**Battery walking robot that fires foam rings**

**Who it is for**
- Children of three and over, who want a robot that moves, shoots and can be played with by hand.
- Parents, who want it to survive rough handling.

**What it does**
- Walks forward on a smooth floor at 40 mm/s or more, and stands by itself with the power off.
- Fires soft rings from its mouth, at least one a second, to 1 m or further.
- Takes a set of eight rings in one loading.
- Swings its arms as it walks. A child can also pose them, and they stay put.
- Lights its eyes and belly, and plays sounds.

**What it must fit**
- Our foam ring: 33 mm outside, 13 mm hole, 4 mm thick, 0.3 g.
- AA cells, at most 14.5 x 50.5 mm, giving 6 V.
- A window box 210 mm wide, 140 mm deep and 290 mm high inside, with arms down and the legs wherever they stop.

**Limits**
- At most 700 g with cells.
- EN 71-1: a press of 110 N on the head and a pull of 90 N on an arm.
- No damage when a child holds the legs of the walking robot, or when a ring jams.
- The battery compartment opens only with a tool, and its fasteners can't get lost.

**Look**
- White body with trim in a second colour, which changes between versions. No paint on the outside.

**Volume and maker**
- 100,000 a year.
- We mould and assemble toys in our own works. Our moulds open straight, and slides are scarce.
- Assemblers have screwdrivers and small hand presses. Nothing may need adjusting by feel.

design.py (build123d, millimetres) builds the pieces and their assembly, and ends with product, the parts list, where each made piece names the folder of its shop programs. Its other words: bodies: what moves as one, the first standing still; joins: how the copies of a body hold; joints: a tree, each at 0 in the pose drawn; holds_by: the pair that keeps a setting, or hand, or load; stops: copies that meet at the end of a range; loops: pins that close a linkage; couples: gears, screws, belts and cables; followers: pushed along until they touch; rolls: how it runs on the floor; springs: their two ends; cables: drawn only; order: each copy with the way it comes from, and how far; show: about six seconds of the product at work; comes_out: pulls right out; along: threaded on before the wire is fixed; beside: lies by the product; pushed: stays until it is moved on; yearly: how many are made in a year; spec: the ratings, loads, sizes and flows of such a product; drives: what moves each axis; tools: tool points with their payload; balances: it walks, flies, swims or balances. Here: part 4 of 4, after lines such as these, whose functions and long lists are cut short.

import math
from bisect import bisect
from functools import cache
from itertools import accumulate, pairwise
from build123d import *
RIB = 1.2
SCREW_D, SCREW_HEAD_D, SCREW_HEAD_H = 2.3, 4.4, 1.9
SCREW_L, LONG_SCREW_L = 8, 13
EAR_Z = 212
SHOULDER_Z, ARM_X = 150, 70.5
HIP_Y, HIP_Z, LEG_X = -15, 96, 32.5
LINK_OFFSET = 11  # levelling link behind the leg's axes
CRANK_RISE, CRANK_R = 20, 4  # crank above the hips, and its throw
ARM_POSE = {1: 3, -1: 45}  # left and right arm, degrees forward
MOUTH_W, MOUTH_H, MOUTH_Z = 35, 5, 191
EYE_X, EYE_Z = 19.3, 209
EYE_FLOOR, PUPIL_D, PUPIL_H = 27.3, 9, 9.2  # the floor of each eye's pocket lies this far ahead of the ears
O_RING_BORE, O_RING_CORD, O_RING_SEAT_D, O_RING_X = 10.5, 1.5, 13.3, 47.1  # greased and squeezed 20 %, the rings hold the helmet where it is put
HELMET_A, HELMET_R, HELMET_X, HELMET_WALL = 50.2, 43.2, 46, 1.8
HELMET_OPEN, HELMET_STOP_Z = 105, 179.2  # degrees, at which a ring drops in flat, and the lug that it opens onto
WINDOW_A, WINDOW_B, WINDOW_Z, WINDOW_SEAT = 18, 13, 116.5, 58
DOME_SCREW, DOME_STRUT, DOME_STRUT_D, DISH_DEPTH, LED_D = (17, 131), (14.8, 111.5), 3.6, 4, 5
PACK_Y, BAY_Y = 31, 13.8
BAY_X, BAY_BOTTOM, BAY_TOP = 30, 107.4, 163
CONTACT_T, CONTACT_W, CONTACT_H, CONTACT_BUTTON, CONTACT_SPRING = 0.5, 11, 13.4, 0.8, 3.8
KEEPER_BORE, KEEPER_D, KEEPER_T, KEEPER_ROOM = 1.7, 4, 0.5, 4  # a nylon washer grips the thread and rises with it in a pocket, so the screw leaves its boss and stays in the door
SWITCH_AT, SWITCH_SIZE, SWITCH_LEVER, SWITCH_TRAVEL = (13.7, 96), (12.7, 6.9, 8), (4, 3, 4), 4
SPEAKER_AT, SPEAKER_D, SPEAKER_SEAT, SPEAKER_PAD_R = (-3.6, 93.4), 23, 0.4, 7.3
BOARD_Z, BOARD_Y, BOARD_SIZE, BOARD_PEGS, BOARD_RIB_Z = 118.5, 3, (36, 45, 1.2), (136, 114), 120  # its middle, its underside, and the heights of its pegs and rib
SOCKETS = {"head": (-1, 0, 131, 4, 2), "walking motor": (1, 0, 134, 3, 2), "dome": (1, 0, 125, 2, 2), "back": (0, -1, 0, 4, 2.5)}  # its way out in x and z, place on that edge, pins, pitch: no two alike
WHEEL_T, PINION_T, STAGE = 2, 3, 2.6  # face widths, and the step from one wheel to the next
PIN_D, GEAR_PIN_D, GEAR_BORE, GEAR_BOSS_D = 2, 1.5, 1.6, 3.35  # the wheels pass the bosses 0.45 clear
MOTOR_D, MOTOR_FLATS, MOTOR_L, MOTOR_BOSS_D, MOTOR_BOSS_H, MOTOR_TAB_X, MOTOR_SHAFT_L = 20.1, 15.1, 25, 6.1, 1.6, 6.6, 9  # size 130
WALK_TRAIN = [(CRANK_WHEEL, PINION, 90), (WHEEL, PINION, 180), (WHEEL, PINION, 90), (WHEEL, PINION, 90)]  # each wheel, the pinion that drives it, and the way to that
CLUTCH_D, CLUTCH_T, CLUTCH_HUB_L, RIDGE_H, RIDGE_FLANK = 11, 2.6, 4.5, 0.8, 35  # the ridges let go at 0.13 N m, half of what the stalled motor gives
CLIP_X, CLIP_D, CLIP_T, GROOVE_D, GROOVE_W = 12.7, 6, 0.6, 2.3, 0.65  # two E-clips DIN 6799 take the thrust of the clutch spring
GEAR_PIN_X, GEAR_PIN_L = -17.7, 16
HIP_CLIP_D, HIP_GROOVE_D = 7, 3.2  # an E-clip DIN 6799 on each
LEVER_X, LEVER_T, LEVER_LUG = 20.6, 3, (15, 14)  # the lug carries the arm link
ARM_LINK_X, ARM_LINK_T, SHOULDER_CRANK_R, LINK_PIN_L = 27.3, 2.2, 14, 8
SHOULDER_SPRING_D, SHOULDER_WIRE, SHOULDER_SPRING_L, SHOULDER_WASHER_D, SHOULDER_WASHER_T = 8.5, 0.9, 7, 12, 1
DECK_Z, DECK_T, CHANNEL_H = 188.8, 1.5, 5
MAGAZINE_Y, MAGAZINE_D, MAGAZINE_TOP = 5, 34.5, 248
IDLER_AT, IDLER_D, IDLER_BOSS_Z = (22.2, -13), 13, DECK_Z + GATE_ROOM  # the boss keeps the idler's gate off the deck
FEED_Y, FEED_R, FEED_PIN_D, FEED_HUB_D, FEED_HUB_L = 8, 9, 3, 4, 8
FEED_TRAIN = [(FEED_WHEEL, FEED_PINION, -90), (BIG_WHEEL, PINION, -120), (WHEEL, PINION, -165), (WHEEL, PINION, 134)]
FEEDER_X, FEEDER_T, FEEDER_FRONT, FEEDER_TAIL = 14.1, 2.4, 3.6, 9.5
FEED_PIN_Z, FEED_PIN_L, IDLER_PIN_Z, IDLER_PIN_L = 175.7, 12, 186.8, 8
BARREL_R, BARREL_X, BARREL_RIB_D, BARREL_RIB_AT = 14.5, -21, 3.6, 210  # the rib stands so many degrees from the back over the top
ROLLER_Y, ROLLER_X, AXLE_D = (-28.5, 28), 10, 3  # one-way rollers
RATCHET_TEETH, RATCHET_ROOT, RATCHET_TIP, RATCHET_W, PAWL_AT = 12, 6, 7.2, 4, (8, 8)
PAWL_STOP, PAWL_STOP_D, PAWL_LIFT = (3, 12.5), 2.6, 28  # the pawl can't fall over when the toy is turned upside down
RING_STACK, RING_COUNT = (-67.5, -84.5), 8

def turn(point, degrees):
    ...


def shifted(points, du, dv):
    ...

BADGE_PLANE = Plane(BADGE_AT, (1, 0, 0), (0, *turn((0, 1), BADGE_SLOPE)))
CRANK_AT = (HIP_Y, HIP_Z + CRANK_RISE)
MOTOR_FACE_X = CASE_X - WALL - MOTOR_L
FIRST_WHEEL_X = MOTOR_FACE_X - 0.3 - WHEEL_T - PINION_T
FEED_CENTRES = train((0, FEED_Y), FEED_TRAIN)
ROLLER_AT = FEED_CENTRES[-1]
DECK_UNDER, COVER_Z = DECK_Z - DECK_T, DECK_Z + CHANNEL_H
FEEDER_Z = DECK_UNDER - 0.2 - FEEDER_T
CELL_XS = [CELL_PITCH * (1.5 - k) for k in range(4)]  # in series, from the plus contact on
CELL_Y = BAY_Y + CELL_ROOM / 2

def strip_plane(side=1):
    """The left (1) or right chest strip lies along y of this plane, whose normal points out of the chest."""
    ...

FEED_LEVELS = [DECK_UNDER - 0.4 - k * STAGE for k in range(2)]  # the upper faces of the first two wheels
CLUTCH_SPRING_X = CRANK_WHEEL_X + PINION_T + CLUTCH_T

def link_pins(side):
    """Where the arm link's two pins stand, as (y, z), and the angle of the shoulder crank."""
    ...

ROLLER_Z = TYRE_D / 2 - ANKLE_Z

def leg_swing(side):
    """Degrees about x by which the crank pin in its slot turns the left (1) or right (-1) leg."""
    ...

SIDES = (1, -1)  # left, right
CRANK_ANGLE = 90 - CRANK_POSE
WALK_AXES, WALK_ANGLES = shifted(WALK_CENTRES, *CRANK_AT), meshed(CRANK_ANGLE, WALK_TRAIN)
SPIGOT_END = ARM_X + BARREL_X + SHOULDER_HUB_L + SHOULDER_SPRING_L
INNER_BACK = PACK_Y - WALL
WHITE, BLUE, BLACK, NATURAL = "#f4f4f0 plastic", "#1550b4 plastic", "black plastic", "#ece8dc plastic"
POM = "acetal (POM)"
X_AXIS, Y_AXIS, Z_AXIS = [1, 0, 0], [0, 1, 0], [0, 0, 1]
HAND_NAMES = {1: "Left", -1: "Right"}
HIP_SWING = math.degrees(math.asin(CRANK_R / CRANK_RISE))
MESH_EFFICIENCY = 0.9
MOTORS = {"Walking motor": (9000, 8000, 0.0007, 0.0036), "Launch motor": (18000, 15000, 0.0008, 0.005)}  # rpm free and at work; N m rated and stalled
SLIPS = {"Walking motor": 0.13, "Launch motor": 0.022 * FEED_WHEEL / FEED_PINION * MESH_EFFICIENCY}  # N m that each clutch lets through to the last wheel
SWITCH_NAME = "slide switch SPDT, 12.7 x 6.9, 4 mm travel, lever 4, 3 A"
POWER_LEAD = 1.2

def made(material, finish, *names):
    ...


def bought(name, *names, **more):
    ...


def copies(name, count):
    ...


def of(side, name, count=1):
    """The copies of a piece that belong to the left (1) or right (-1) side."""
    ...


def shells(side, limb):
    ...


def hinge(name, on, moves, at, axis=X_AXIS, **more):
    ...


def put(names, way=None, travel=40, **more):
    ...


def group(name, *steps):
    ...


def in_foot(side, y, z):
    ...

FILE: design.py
def side_words(side):
    """The bodies, joints and links of one leg and one arm."""
    s = HAND_NAMES[side].lower()
    (leg, leg_inner), (foot, foot_inner), (arm, arm_inner) = (shells(side, limb) for limb in ("leg", "foot", "arm"))
    lower_pin, upper_pin = of(side, "Link pin", 2)
    lower, upper, _ = link_pins(side)
    link_x, swing = side * (ARM_LINK_X + ARM_LINK_T / 2), leg_swing(side)
    rollers = list(zip(("toe", "heel"), ROLLER_Y, of(side, "Foot roller", 2), of(side, "Pawl", 2), (of(side, "Foot tyre", 4)[:2], of(side, "Foot tyre", 4)[2:])))
    knee_caps, ankle_caps = of(side, "Knee cap", 2)[::side], of(side, "Ankle cap", 2)[::side]
    out, inward = (side, 0, 0), (-side, 0, 0)
    shoulder, hand = (side * (ARM_X + BARREL_X), 0, SHOULDER_Z), f"{HAND_NAMES[side]} hand-1"
    return {
        "bodies": {f"{s} leg": [leg, leg_inner, lower_pin, *knee_caps, *ankle_caps, *of(side, "Shin ram"), *of(side, "Leg screw", 2)],
                   f"{s} level link": of(side, "Level link"),
                   f"{s} foot": [foot, foot_inner, *of(side, "Foot screw", 2)],
                   **{f"{s} {end} roller": [roller, *tyres] for end, _, roller, _, tyres in rollers},
                   **{f"{s} {end} pawl": [pawl] for end, _, _, pawl, _ in rollers},
                   f"{s} arm link": of(side, "Arm link"),
                   f"{s} shoulder": [upper_pin, *(of(side, name)[0] for name in ("Shoulder shaft", "Shoulder spring", "Shoulder washer", "Shoulder screw"))],
                   f"{s} arm": [arm, arm_inner, hand, *of(side, "Shoulder cap"), *of(side, "Arm screw", 2)]},
        "joins": [*([cap, shell, "glue"] for caps in (knee_caps, ankle_caps) for cap, shell in zip(caps, (leg, leg_inner))),
                  [*of(side, "Shin ram"), leg, "glue"], [*of(side, "Shoulder cap"), arm, "glue"],
                  [lower_pin, leg_inner, "press"], [upper_pin, *of(side, "Shoulder shaft"), "press"],
                  *([tyre, roller, "press"] for _, _, roller, _, tyres in rollers for tyre in tyres),
                  [*of(side, "Clutch clip"), "Crankshaft-1", "snap"], [*of(side, "Ear O-ring"), *of(side, "Ear cap"), "press"],
                  [*of(side, "Crank"), "Crankshaft-1", "press"], [f"{HAND_NAMES[side]} strip-1", "Chest-1", "glue"], [f"{HAND_NAMES[side]} side panel-1", "Chest-1", "glue"],
                  [*of(side, "Ear cap"), "Face shell-1", "glue"], [*of(side, "Eye lens"), "Face shell-1", "glue"], [*of(side, "Eye LED"), *of(side, "Pupil"), "glue"]],
        "joints": [hinge(f"{s} hip", "torso", f"{s} leg", (side * (LEVER_X + 5), HIP_Y, HIP_Z), range=[round(way * HIP_SWING - swing, 1) for way in (-1, 1)]),
                   hinge(f"{s} level link", "torso", f"{s} level link", (side * (LEVER_X + 5), HIP_Y + LINK_OFFSET, HIP_Z)),
                   hinge(f"{s} ankle", f"{s} leg", f"{s} foot", in_foot(side, 0, 0)),
                   *(hinge(f"{s} {end} roller", f"{s} foot", f"{s} {end} roller", in_foot(side, y, ROLLER_Z)) for end, y, *_ in rollers),
                   *(hinge(f"{s} {end} pawl", f"{s} foot", f"{s} {end} pawl", in_foot(side, y + PAWL_AT[0], ROLLER_Z + PAWL_AT[1]), range=[-PAWL_LIFT, 1]) for end, y, *_ in rollers),
                   hinge(f"{s} arm link", f"{s} leg", f"{s} arm link", (link_x, *lower)),
                   hinge(f"{s} shoulder", "torso", f"{s} shoulder", shoulder),
                   hinge(f"{s} arm", f"{s} shoulder", f"{s} arm", shoulder, holds_by=[*of(side, "Shoulder spring"), arm_inner])],
        "loops": [{"between": [f"{s} leg", "crank"], "type": "slot", "at": [side * (LEVER_X + LEVER_T / 2), *shifted([turn((-side * CRANK_R, 0), CRANK_ANGLE)], *CRANK_AT)[0]], "axis": X_AXIS, "along": [0, *turn((0, 1), swing)]},
                  {"between": [f"{s} level link", f"{s} foot"], "at": in_foot(side, LINK_OFFSET, 0), "axis": X_AXIS},
                  {"between": [f"{s} arm link", f"{s} shoulder"], "at": [link_x, *upper], "axis": X_AXIS}],
        "stops": [{"joint": f"{s} {end} pawl", "at": -PAWL_LIFT, "between": [pawl, foot]} for end, _, _, pawl, _ in rollers],
        "followers": [{"joint": f"{s} {end} pawl", "between": [pawl, roller], "toward": 1} for end, _, roller, pawl, _ in rollers],
        "springs": [{"copy": of(side, "Shoulder spring")[0], "from": [f"{s} shoulder", [side * SPIGOT_END, 0, SHOULDER_Z]], "to": [f"{s} arm", [side * (SPIGOT_END - SHOULDER_SPRING_L), 0, SHOULDER_Z]]}],
        "wheels": [[f"{s} {end} roller", *tyres] for end, _, _, _, tyres in rollers],
        "order": [*(group(f"{s} {end} roller", put(roller), put(tyres[0], X_AXIS, 12), put(tyres[1], (-1, 0, 0), 12)) for end, _, roller, _, tyres in rollers),
                  group(f"{s} leg", put(foot), *(put(f"@{s} {end} roller", inward) for end, *_ in rollers),
                        *(put(pawl, inward, turn={"at": in_foot(side, y + PAWL_AT[0], ROLLER_Z + PAWL_AT[1]), "axis": X_AXIS, "angle": 3 - PAWL_LIFT}) for _, y, _, pawl, _ in rollers),
                        put(of(side, "Level link"), inward), put(foot_inner, inward), put(of(side, "Foot screw", 2), inward),
                        put(leg, out), put(leg_inner, inward, 50), put(of(side, "Leg screw", 2), inward),
                        put(of(side, "Shin ram"), (0, *turn((-1, 0), swing)), 20), put([knee_caps[0], ankle_caps[0]], out, 10), put([knee_caps[1], ankle_caps[1]], inward, 10)),
                  group(f"{s} arm", put(arm_inner), put(of(side, "Shoulder shaft"), inward), *(put(of(side, name), out) for name in ("Shoulder spring", "Shoulder washer", "Shoulder screw")),
                        put(hand, out), put(arm, out), put(of(side, "Arm screw", 2), inward), put(of(side, "Shoulder cap"), (0, *turn((0, 1), -ARM_POSE[side])), 30),
                        put(of(side, "Arm link"), (0, 0, -1), 20), put(upper_pin, out, 11)),
                  group(f"{s} ear", put(of(side, "Ear cap")), put(of(side, "Ear O-ring"), inward, 10)),
                  group(f"{s} eye", put(of(side, "Eye reflector")), put(of(side, "Pupil"), Y_AXIS, 20))],
        "fitting": [put(f"@{s} arm", out), put(lower_pin, out, 12)]}


def both(word):
    return [entry for side in SIDES for entry in side_words(side)[word]]


def gear_couples(joints, wheels, pinions, stages):
    """Each wheel of a train, from the driven one back to the motor, with the pinion that turns it."""
    return [{"follows": fast, "drive": slow, "ratio": -big / small, "between": [pinion, wheel]} for slow, fast, wheel, pinion, (big, small, _) in zip(joints, joints[1:], wheels, pinions, stages)]


def drive(joint, motor, stages):
    _, rpm, rated, stalled = MOTORS[motor]
    ratio = math.prod(wheel / pinion for wheel, pinion, _ in stages)
    gain = ratio * MESH_EFFICIENCY ** len(stages)
    rated, peak = (round(min(torque * gain, SLIPS[motor]), 3) for torque in (rated, stalled))
    return {"joint": joint, "by": [f"{motor}-1", f"{motor} shaft-1"], "rated": rated, "peak": peak, "speed": round(6 * rpm / ratio)}


def motor_pieces(motor):
    name = f"small brushed DC motor 130, 6 V, {MOTORS[motor][0]} rpm, knurled shaft"
    return {**bought(name, motor, material="steel", finish="zinc steel", grams=16.6), **bought(name, f"{motor} shaft", material="steel", finish="steel", grams=0.27)}


def wire(colour, *points, d=0.9):
    """A lead of 28 AWG, or of 24 AWG if d is POWER_LEAD, through points in the torso and the head."""
    spots = [Vector(point) for point in points]
    ways = [(spots[min(k + 1, len(spots) - 1)] - spots[max(k - 1, 0)]).normalized() for k in range(len(spots))]
    return {"d": d, "finish": f"{colour} plastic", "through": [["torso", [round(v, 2) for v in spot], [round(v, 2) for v in way]] for spot, way in zip(spots, ways)]}


def plug(name, pin):
    """The first two points of a lead, at the plug in one of the board's sockets; seen from behind, the pins count anticlockwise round the board's edge."""
    out_x, out_z, place, pins, pitch = SOCKETS[name]
    along, y = place + (out_z - out_x) * (pin - (pins + 1) / 2) * pitch, BOARD_Y + BOARD_SIZE[2] + 1.2 * pitch
    return [(out_x * (BOARD_SIZE[0] / 2 + out), y, along) if out_x else (along, y, BOARD_Z + out_z * (BOARD_SIZE[1] / 2 + out)) for out in (-1, 1.5)]


def service_loop(pin):
    """A lead from the back's plug, folded forward under the gearbox and back."""
    start = plug("back", pin)
    x = start[0][0]
    return [*start, (x, 5.5, 89.5), (x, 0, 87.4), (x, -28, 87.4), (x, -31.8, 83.6), (x, -28, 79.8), (x, 6, 79.8)]


def leads():
    (motor_y, motor_z), (switch_x, switch_z), (speaker_x, speaker_z) = WALK_AXES[4], SWITCH_AT, SPEAKER_AT
    tag_y, tag_z, pin_y = CELL_Y - CONTACT_H / 2 - 4, BAY_BOTTOM + CONTACT_T / 2, INNER_BACK - SWITCH_SIZE[2] - 3
    motor_top, led_y, dome_y = COVER_Z + DECK_T + MOTOR_L + 2.8, 4.8 - EYE_FLOOR, 2 * RIB + DISH_DEPTH + 4.8 - WINDOW_SEAT
    cables = [wire("red", (CELL_XS[0], tag_y, tag_z), (21.6, 10.3, 104.4), (18.6, 11.3, 101.6), (15, 14.3, 100.8), (switch_x, pin_y, switch_z + 4.7), d=POWER_LEAD),
              wire("red", *service_loop(1), (6, 11.5, 82.5), (10, 12.5, 89), (13, 14.5, 94.6), (switch_x, pin_y, switch_z), d=POWER_LEAD),
              wire("black", *service_loop(4), (-7, 12, 82.5), (-13, 13, 93), (-17.5, 11.3, 100.6), (-21, 10.5, 104.4), (CELL_XS[3], tag_y, tag_z), d=POWER_LEAD),
              wire("yellow", *plug("head", 2), (-24.1, 6.8, 135), (-22.8, 6, 146), (-22, 4, 156), (-17, 0.4, 160.4), (1, 0.4, 161), (5.6, 2, 165), (6, 2, 169), (10, 5, 173.8), (19, 11, 176),
                   (23, 13.5, 183), (24, 13.5, 192), (25, 6, 202), (24, -12, 208), (EYE_X + 1.25, led_y, EYE_Z)),
              wire("yellow", (EYE_X - 1.25, led_y, EYE_Z), (9, -21, EYE_Z), (-8, -22, EYE_Z), (1.25 - EYE_X, led_y, EYE_Z)),
              wire("green", *plug("head", 1), (-25.3, 6.8, 134), (-22.7, 7.3, 146), (-22.3, 5.3, 156), (-17, -0.8, 160.4), (2.4, -0.8, 160.6), (7.1, 1.3, 165), (7.5, 1.5, 169), (11.2, 4, 173.6), (20, 9.8, 175.8),
                   (24.2, 12.4, 183), (25.3, 12.4, 192), (25.5, 2, 199), (20, -13, 200), (2, -22, 199.5), (-11, -23.2, 201.5), (-16.5, -23.2, 203), (-19.4, -23, 205.6), (-1.25 - EYE_X, led_y, EYE_Z))]
    for k, way, colour in ((0, 1, "red"), (1, -1, "black")):
        lane = 0.7 * way
        cables += [wire(colour, *plug("walking motor", 1 + 2 * k), (22.4 - lane, 6.8, 139.5 - 2 * k), (20.5 - lane, 6.6, 150), (18.9 - lane, 4.5, 156), (18.9 - lane, -8, 160), (18.9 - lane, motor_y + 5 + way * MOTOR_TAB_X, 157.5 - way),
                        (18.2, motor_y + way * MOTOR_TAB_X, motor_z + 0.8), d=POWER_LEAD),
                   wire(colour, *plug("head", 3 + k), (-22.3 - lane, 7.2, 137.5 - lane), (-21, 8.6 + lane, 147), (-19.6, 7.8 + lane, 157), (-14, 4.5 + lane, 161), (-8.6 + lane, 2.8 + lane, 163.6), (-7 + lane, 2 + lane, 169),
                        (-11 + lane, 5 + lane, 173.8), (-19.5 + lane, 10.5 + lane, 176.2), (-23.5 + lane, 13 + lane, 183), (-24.5 + lane, 13 + lane, 194), (-25 + lane, 10, 214), (-24.5 + 2 * way, 0, 225),
                        (ROLLER_AT[0] + way * MOTOR_TAB_X, ROLLER_AT[1] + 0.8, motor_top), d=POWER_LEAD),
                   wire("blue", *plug("dome", 1 + k), (24.7 - lane, 8, 131), (22, 9.8 - lane, 147), (20.5, 9.4 - lane, 157), (15 - lane, 5.5 - lane, 161.6), (12 - lane, -3, 161), (9 - lane, -34, 160.6), (8 - lane, -42.5, 156),
                        (7 - lane, -43.5, 140), (3 - way, -43.5, 123), (-1.25 * way, dome_y, WINDOW_Z)),
                   wire("white", *service_loop(2 + k), (way - 1, 15, 83), (speaker_x + 1.5 * way, 19.5, 95), (speaker_x + 1.5 * way, INNER_BACK + SPEAKER_SEAT - 3.8, speaker_z + SPEAKER_PAD_R))]
    return cables


WALK_JOINTS = ["crank", "third walking gear", "second walking gear", "first walking gear", "walking rotor"]
WALK_GEARS = ["Crank wheel-1", *copies("Walking gear", 3)[::-1], "Motor pinion-1"]
FEED_JOINTS = ["feed wheel", "third feed gear", "second feed gear", "first feed gear", "launch roller"]
FEED_GEARS = ["Feed wheel-1", "Large feed gear-1", *copies("Feed gear", 2)[::-1], "Launch roller-1"]
CONTACTS = [*copies("Link contact", 3), "Plus contact-1", "Minus contact-1"]
FORWARD, RIGHTWARD, DOWN = (0, -1, 0), (-1, 0, 0), (0, 0, -1)

product = {
    "name": "Walking toy robot with a foam ring launcher",
    "yearly": 100000,
    "pieces": {
        **made("ABS", WHITE, "Chest", "Back", "Battery door", "Face shell", "Head back", "Helmet", "Left hand", "Right hand", "Left gearbox half", "Right gearbox half", "Level link", "Gear tray", "Magazine",
               *(f"{hand} {half} {limb}" for hand in HAND_NAMES.values() for half in ("outer", "inner") for limb in ("arm", "leg"))),
        **made("ABS", BLUE, "Crown", "Ear cap", "Left strip", "Right strip", "Badge", "Belly arc", "Left side panel", "Right side panel", "Shoulder cap", "Shin ram", "Knee cap", "Ankle cap",
               *(f"{hand} {half} foot" for hand in HAND_NAMES.values() for half in ("outer", "inner"))),
        **made("ABS", BLACK, "Deck"),
        **made("ABS", "chrome", "Eye reflector", "Dome reflector"),  # vacuum metallised
        **made("PC", "clear", "Dome", "Eye lens"),
        **made("PC", "#c8141e plastic", "Pupil"),
        **made(POM, NATURAL, "Motor pinion", "Crank wheel", "Crank", "Arm link", "Shoulder shaft", "Foot roller", "Launch roller", "Idler", "Large feed gear", "Feed pinion", "Feed wheel", "Clutch hub"),
        **made("PA6", NATURAL, "Clutch", "Pawl", "Feeder"),
        **dict.fromkeys(("Walking gear", "Feed gear"), {"folder": "compound_gear", "material": POM, "finish": NATURAL}),
        **dict.fromkeys(("Foot tyre", "Launch tyre"), {"folder": "tyre", "material": "rubber", "finish": "black rubber"}),
        **dict.fromkeys(("Foam ring", "Loaded ring"), {"folder": "foam_ring", "material": "foam", "finish": "#cd2f45 plastic"}),
        **made("cold-heading steel C10C", "zinc steel", "Hip pin"),
        **made("free-cutting steel 11SMnPb30", "zinc steel", "Crankshaft"),
        **made("spring steel", "steel", "Clutch spring", "Shoulder spring"),
        **made("FR4", "green", "Board"),
        **bought(f"TAPPING {SCREW_D}x{SCREW_L}", *(f"{place} screw" for place in ("Torso", "Reflector", "Gearbox", "Leg", "Foot", "Shoulder", "Arm", "Head"))),
        **bought(f"TAPPING {SCREW_D}x{LONG_SCREW_L}", "Launcher screw", "Door screw"),
        **bought(f"ISO2338 {GEAR_PIN_D}x{GEAR_PIN_L}", "Walking gear pin"),
        **bought(f"ISO2338 {GEAR_PIN_D}x{FEED_PIN_L}", "Feed gear pin"),
        **bought(f"ISO2338 {GEAR_PIN_D}x{IDLER_PIN_L}", "Idler pin"),
        **bought(f"penny washer 3.2 x {SHOULDER_WASHER_D} x {SHOULDER_WASHER_T}, zinc steel", "Shoulder washer", material="steel", finish="zinc steel", grams=0.82),
        **bought(f"DIN6799 {GROOVE_D}", "Clutch clip"),
        **bought(f"DIN6799 {HIP_GROOVE_D}", "Hip clip"),
        **bought(f"ORING {O_RING_BORE}x{O_RING_CORD}", "Ear O-ring"),
        **bought(f"retaining washer {KEEPER_BORE} x {KEEPER_D} x {KEEPER_T}, nylon", "Door screw washer", material="PA6", finish=NATURAL, grams=0.006),
        **bought("grooved pin 2 x 8, round head, steel, ISO 8746", "Link pin", material="steel", finish="steel", grams=0.25),
        **motor_pieces("Walking motor"),
        **motor_pieces("Launch motor"),
        **bought(SWITCH_NAME, "Switch", material="steel", finish="zinc steel", grams=1.54),
        **bought(SWITCH_NAME, "Switch lever", material="PA6", finish=BLACK, grams=0.3),
        **bought(f"mylar toy speaker, {SPEAKER_D} across, 8 ohm, 0.25 W", "Speaker", material="steel", finish="zinc steel", grams=3.5),
        **bought("LED 5", "Dome LED", "Eye LED"),
        **bought("CELL AA", "Cell", grams=23),
        **bought("AA battery contact plate with button and conical spring, 25.8 x 13.4, barbed, nickel-plated", "Link contact", material="spring steel", finish="nickel", grams=1.5, flexible=True),
        **bought("AA battery contact plate with button and solder tag, 11 x 13.4, barbed, nickel-plated", "Plus contact", material="spring steel", finish="nickel", grams=0.6),
        **bought("AA battery contact plate with conical spring and solder tag, 11 x 13.4, barbed, nickel-plated", "Minus contact", material="spring steel", finish="nickel", grams=0.9, flexible=True)},
    "bodies": {
        "torso": ["Chest-1"],
        "helmet": ["Helmet-1", "Crown-1"],
        "switch lever": ["Switch lever-1"],
        **{joint: [gear] for joint, gear in zip(WALK_JOINTS[1:4] + FEED_JOINTS[2:4], WALK_GEARS[1:4] + FEED_GEARS[2:4])},
        "feed wheel": ["Feed wheel-1"],
        "third feed gear": ["Feed pinion-1", "Large feed gear-1"],  # the gear slips on the pinion's arms at 0.022 N m
        "crank": ["Crankshaft-1", "Crank wheel-1", "Clutch-1", "Clutch spring-1", "Clutch hub-1", *copies("Clutch clip", 2), *copies("Crank", 2)],  # the wheel slips on the clutch at 0.13 N m
        "walking rotor": ["Walking motor shaft-1", "Motor pinion-1"],
        "launch roller": ["Launch motor shaft-1", "Launch roller-1", "Launch tyre-1"],
        "idler": ["Idler-1"],
        "feeder": ["Feeder-1"],
        "ring": ["Loaded ring-1"],
        **side_words(1)["bodies"], **side_words(-1)["bodies"]},
    "joins": [
        *both("joins"),
        ["Crown-1", "Helmet-1", "glue"], ["Badge-1", "Chest-1", "glue"], ["Belly arc-1", "Chest-1", "glue"],
        ["Dome LED-1", "Dome reflector-1", "glue"],  # hot melt, from behind
        *([clip, pin, "snap"] for clip, pin in zip(copies("Hip clip", 2), copies("Hip pin", 2))),
        ["Speaker-1", "Back-1", "glue"], ["Switch-1", "Back-1", "glue"], *([contact, "Back-1", "press"] for contact in CONTACTS),
        *([upper, lower, "rests"] for lower, upper in pairwise(copies("Foam ring", RING_COUNT))),
        ["Motor pinion-1", "Walking motor shaft-1", "press"], ["Launch roller-1", "Launch motor shaft-1", "press"], ["Launch tyre-1", "Launch roller-1", "press"], ["Idler pin-1", "Deck-1", "press"],
        *([pin, "Right gearbox half-1", "press"] for pin in copies("Walking gear pin", 3)), *([pin, "Gear tray-1", "press"] for pin in copies("Feed gear pin", 3))],
    "joints": [
        *(hinge(joint, "torso", joint, (x, *at)) for joint, at, x in zip(WALK_JOINTS, WALK_AXES, (0, *(FIRST_WHEEL_X + k * STAGE for k in (3, 2, 1)), MOTOR_FACE_X))),
        *both("joints"),
        *(hinge(joint, "torso", joint, (*at, FEED_LEVELS[1]), Z_AXIS) for joint, at in zip(FEED_JOINTS, FEED_CENTRES)),
        hinge("idler", "torso", "idler", (*IDLER_AT, MOUTH_Z), Z_AXIS),
        {"name": "feeder", "type": "slide", "on": "torso", "moves": "feeder", "at": [0, FEED_Y + FEED_R, FEEDER_Z], "axis": FORWARD, "range": [0, 2 * FEED_R]},
        {"name": "shot", "type": "slide", "on": "torso", "moves": "ring", "at": [0, MAGAZINE_Y, MOUTH_Z], "axis": FORWARD, "range": [0, 130], "comes_out": True},
        hinge("helmet", "torso", "helmet", (0, 0, EAR_Z), RIGHTWARD, range=[0, HELMET_OPEN], holds_by=["Ear O-ring-1", "Helmet-1"]),
        {"name": "switch", "type": "slide", "on": "torso", "moves": "switch lever", "at": [SWITCH_AT[0], PACK_Y, SWITCH_AT[1]], "axis": Z_AXIS, "range": [0, SWITCH_TRAVEL], "holds_by": ["Switch lever-1", "Switch-1"]}],
    "stops": [*both("stops"), {"joint": "helmet", "at": 0, "between": ["Helmet-1", "Face shell-1"]}, {"joint": "helmet", "at": HELMET_OPEN, "between": ["Helmet-1", "Head back-1"]}],
    "loops": [*both("loops"), {"between": ["feeder", "feed wheel"], "type": "slot", "at": [0, FEED_Y + FEED_R, FEEDER_Z + FEEDER_T / 2], "axis": Z_AXIS, "along": X_AXIS}],
    "couples": gear_couples(WALK_JOINTS, WALK_GEARS, WALK_GEARS[1:], WALK_TRAIN) + gear_couples(FEED_JOINTS, FEED_GEARS, ["Feed pinion-1", *FEED_GEARS[2:]], FEED_TRAIN),
    "followers": [*both("followers"), {"joint": "shot", "between": ["Loaded ring-1", "Feeder-1"], "pushed": True}],  # past the nip the tyre throws the ring, which turns the idler
    "springs": [*both("springs"), {"copy": "Clutch spring-1", "from": ["crank", [CLUTCH_SPRING_X, *CRANK_AT]], "to": ["crank", [CLIP_X - CLUTCH_HUB_L, *CRANK_AT]]}],
    "rolls": {"along": FORWARD, "wheels": both("wheels")},  # each foot rolls in turn, while the pawls lock the other
    "drives": [drive("crank", "Walking motor", WALK_TRAIN), drive("feed wheel", "Launch motor", FEED_TRAIN)],
    "tools": [{"on": "Magazine-1", "at": [0, MAGAZINE_Y, EAR_Z], "payload_kg": 0.004}],  # a full magazine of fourteen rings
    "balances": True,
    # 6 V rail: four AA cells, the slide switch (the only stop), socket J1 (JST XH, 3 A) on leads of 24 AWG, a resettable fuse F1 of 1.25 A against shorts, and Q6 against reversed cells.
    # 3.3 V rail: regulator U1, 5 mA, for the controller U2, which sequences walking, firing, lights and sound.
    # Walking motor: Q1, its own resettable fuse F2 (holds 0.3 A, trips at 0.6) and J2 (three pins); 0.25 A running and 0.8 A stalled; it may turn either way. Each motor has a flyback diode.
    # Launch motor: Q2, its own fuse F3 (holds 0.5 A, trips at 1) and J3 (four pins), through the neck; 0.35 A running and 1.5 A stalled; it is wired to turn clockwise, seen from above.
    # Eye LEDs, in series: Q3 and J3. Dome LED: Q4 and J4 (two pins). Speaker: Q5 and J1. No lead runs into a limb.
    # J2 to J4 are plugged in while the torso lies open; the leads of J1 have a loop under the gearbox, which lets the back stand 80 mm off.
    # Hot melt relieves the leads at their solder tags, and holds them on the gearbox and the magazine, clear of cranks and gears
    "cables": leads(),
    "beside": copies("Foam ring", RING_COUNT),
    "order": [
        group("walking motor", put(["Walking motor-1", "Walking motor shaft-1"]), put("Motor pinion-1", RIGHTWARD, 15)),
        group("crankshaft", put("Crankshaft-1"), put("Clutch clip-2", Y_AXIS, 10), *(put(piece, X_AXIS) for piece in ("Crank wheel-1", "Clutch-1", "Clutch spring-1", "Clutch hub-1")), put("Clutch clip-1", Y_AXIS, 10)),
        *both("order"),
        group("chest", put("Chest-1"), put("Belly arc-1", FORWARD, 20), put(["Left side panel-1", "Right side panel-1"], FORWARD, 20), put("Badge-1", BADGE_PLANE.z_dir, 20),
              put("Left strip-1", strip_plane(1).z_dir, 20), put("Right strip-1", strip_plane(-1).z_dir, 20),
              put("Dome-1", Y_AXIS, 90), put("Dome reflector-1", Y_AXIS, 90), put(copies("Reflector screw", 2), Y_AXIS, 90), put("Dome LED-1", Y_AXIS, 90)),
        group("back", put("Back-1"), put(CONTACTS, Y_AXIS), put(["Switch-1", "Switch lever-1"], FORWARD, 70), put("Speaker-1", FORWARD, 70)),
        group("launch roller", put("Launch roller-1"), put("Launch tyre-1", Z_AXIS, 15)),
        group("launch motor", put("Magazine-1"), put(["Launch motor-1", "Launch motor shaft-1"], Z_AXIS, 60), put("@launch roller", DOWN, 15)),
        group("slipping gear", put("Large feed gear-1"), put("Feed pinion-1", Z_AXIS, 15)),
        group("launcher", put("Gear tray-1"), put(copies("Feed gear pin", 3), Z_AXIS, 15), *(put(gear, Z_AXIS, 15) for gear in ("@slipping gear", "Feed wheel-1", "Feed gear-2", "Feed gear-1", "Feeder-1", "Deck-1")),
              put("Idler pin-1", Z_AXIS, 15), put("Idler-1", Z_AXIS, 15), put("@launch motor", Z_AXIS, 20), put(copies("Launcher screw", 2), Z_AXIS, 60)),
        group("helmet", put("Helmet-1"), put("Crown-1", Z_AXIS, 30)),
        group("head", put("Face shell-1"), put("@left eye", FORWARD, 30), put("@right eye", FORWARD, 30), put(copies("Eye lens", 2), FORWARD, 30), put(copies("Eye LED", 2), Y_AXIS), put("@launcher", Y_AXIS, 60),
              put("Head back-1", Y_AXIS, 60), put(copies("Head screw", 4), Y_AXIS, 70), put("Loaded ring-1", Z_AXIS, 70), put("@helmet", Z_AXIS, 70), put("@left ear", X_AXIS, 15), put("@right ear", RIGHTWARD, 15)),
        group("works", put("Right gearbox half-1"), put(copies("Walking gear pin", 3), X_AXIS), *(put(gear, X_AXIS) for gear in copies("Walking gear", 3)), put("@walking motor", X_AXIS),
              put("@crankshaft", X_AXIS, 50), put("Left gearbox half-1", X_AXIS), put(copies("Gearbox screw", 3), RIGHTWARD), put("Crank-1", X_AXIS, 15), put("Crank-2", RIGHTWARD, 15),
              put("@left leg", X_AXIS), put(copies("Hip pin", 2), X_AXIS, 80), put("@right leg", RIGHTWARD), put(copies("Hip clip", 2), Z_AXIS, 10), *both("fitting")),
        put("@chest"), put("@works", Y_AXIS, 110), put("Board-1", Y_AXIS), put("@head", Y_AXIS, 60), put("@back", Y_AXIS, 60), put(copies("Torso screw", 6), Y_AXIS, 70),
        put(copies("Cell", 4), Y_AXIS, 30), put(copies("Door screw washer", 2), Y_AXIS, 15),
        put("Battery door-1", turn={"at": [0, INNER_BACK, BAY_TOP], "axis": X_AXIS, "angle": 8}, path=[[0, 0.3, -2], [0, 30, 0]]), put(copies("Door screw", 2), Y_AXIS, 20),
        *(put(ring, Z_AXIS, 20) for ring in copies("Foam ring", RING_COUNT))],
    "show": [
        {"move": {"switch": SWITCH_TRAVEL}, "seconds": 0.3}, {"light": True, "seconds": 0.3},
        {"move": {"crank": 1080, "roll": 145}, "seconds": 2.6, "steady": True},
        {"move": {"feed wheel": -180}, "seconds": 0.7, "steady": True}, {"move": {"feed wheel": -360, "shot": 130}, "seconds": 0.7, "steady": True},
        {"move": {"left arm": -60, "right arm": 40, "helmet": HELMET_OPEN}, "seconds": 1},
        {"move": {"left arm": 0, "right arm": 0, "helmet": 0}, "seconds": 1}],
    "spec": {
        "size": [None, None, 256], "grams": 560, "volts": 6,  # the mass, with cells, is an estimate
        "work": [{"drive": "feed wheel", "by": "motor", "out": "feeder", "travel": 2 * FEED_R, "newtons": 2, "rated": 1000 * drive("feed wheel", "Launch motor", FEED_TRAIN)["rated"]}],
        "loads": [{"on": "Crown-1", "newtons": 110, "way": DOWN, "at": [0, 0, EAR_Z + HELMET_R]},  # the press and the pull of the toy standard EN 71-1
                  {"on": "Left outer arm-1", "newtons": 90, "way": X_AXIS, "at": [ARM_X + 15, 0, SHOULDER_Z]}]},
}
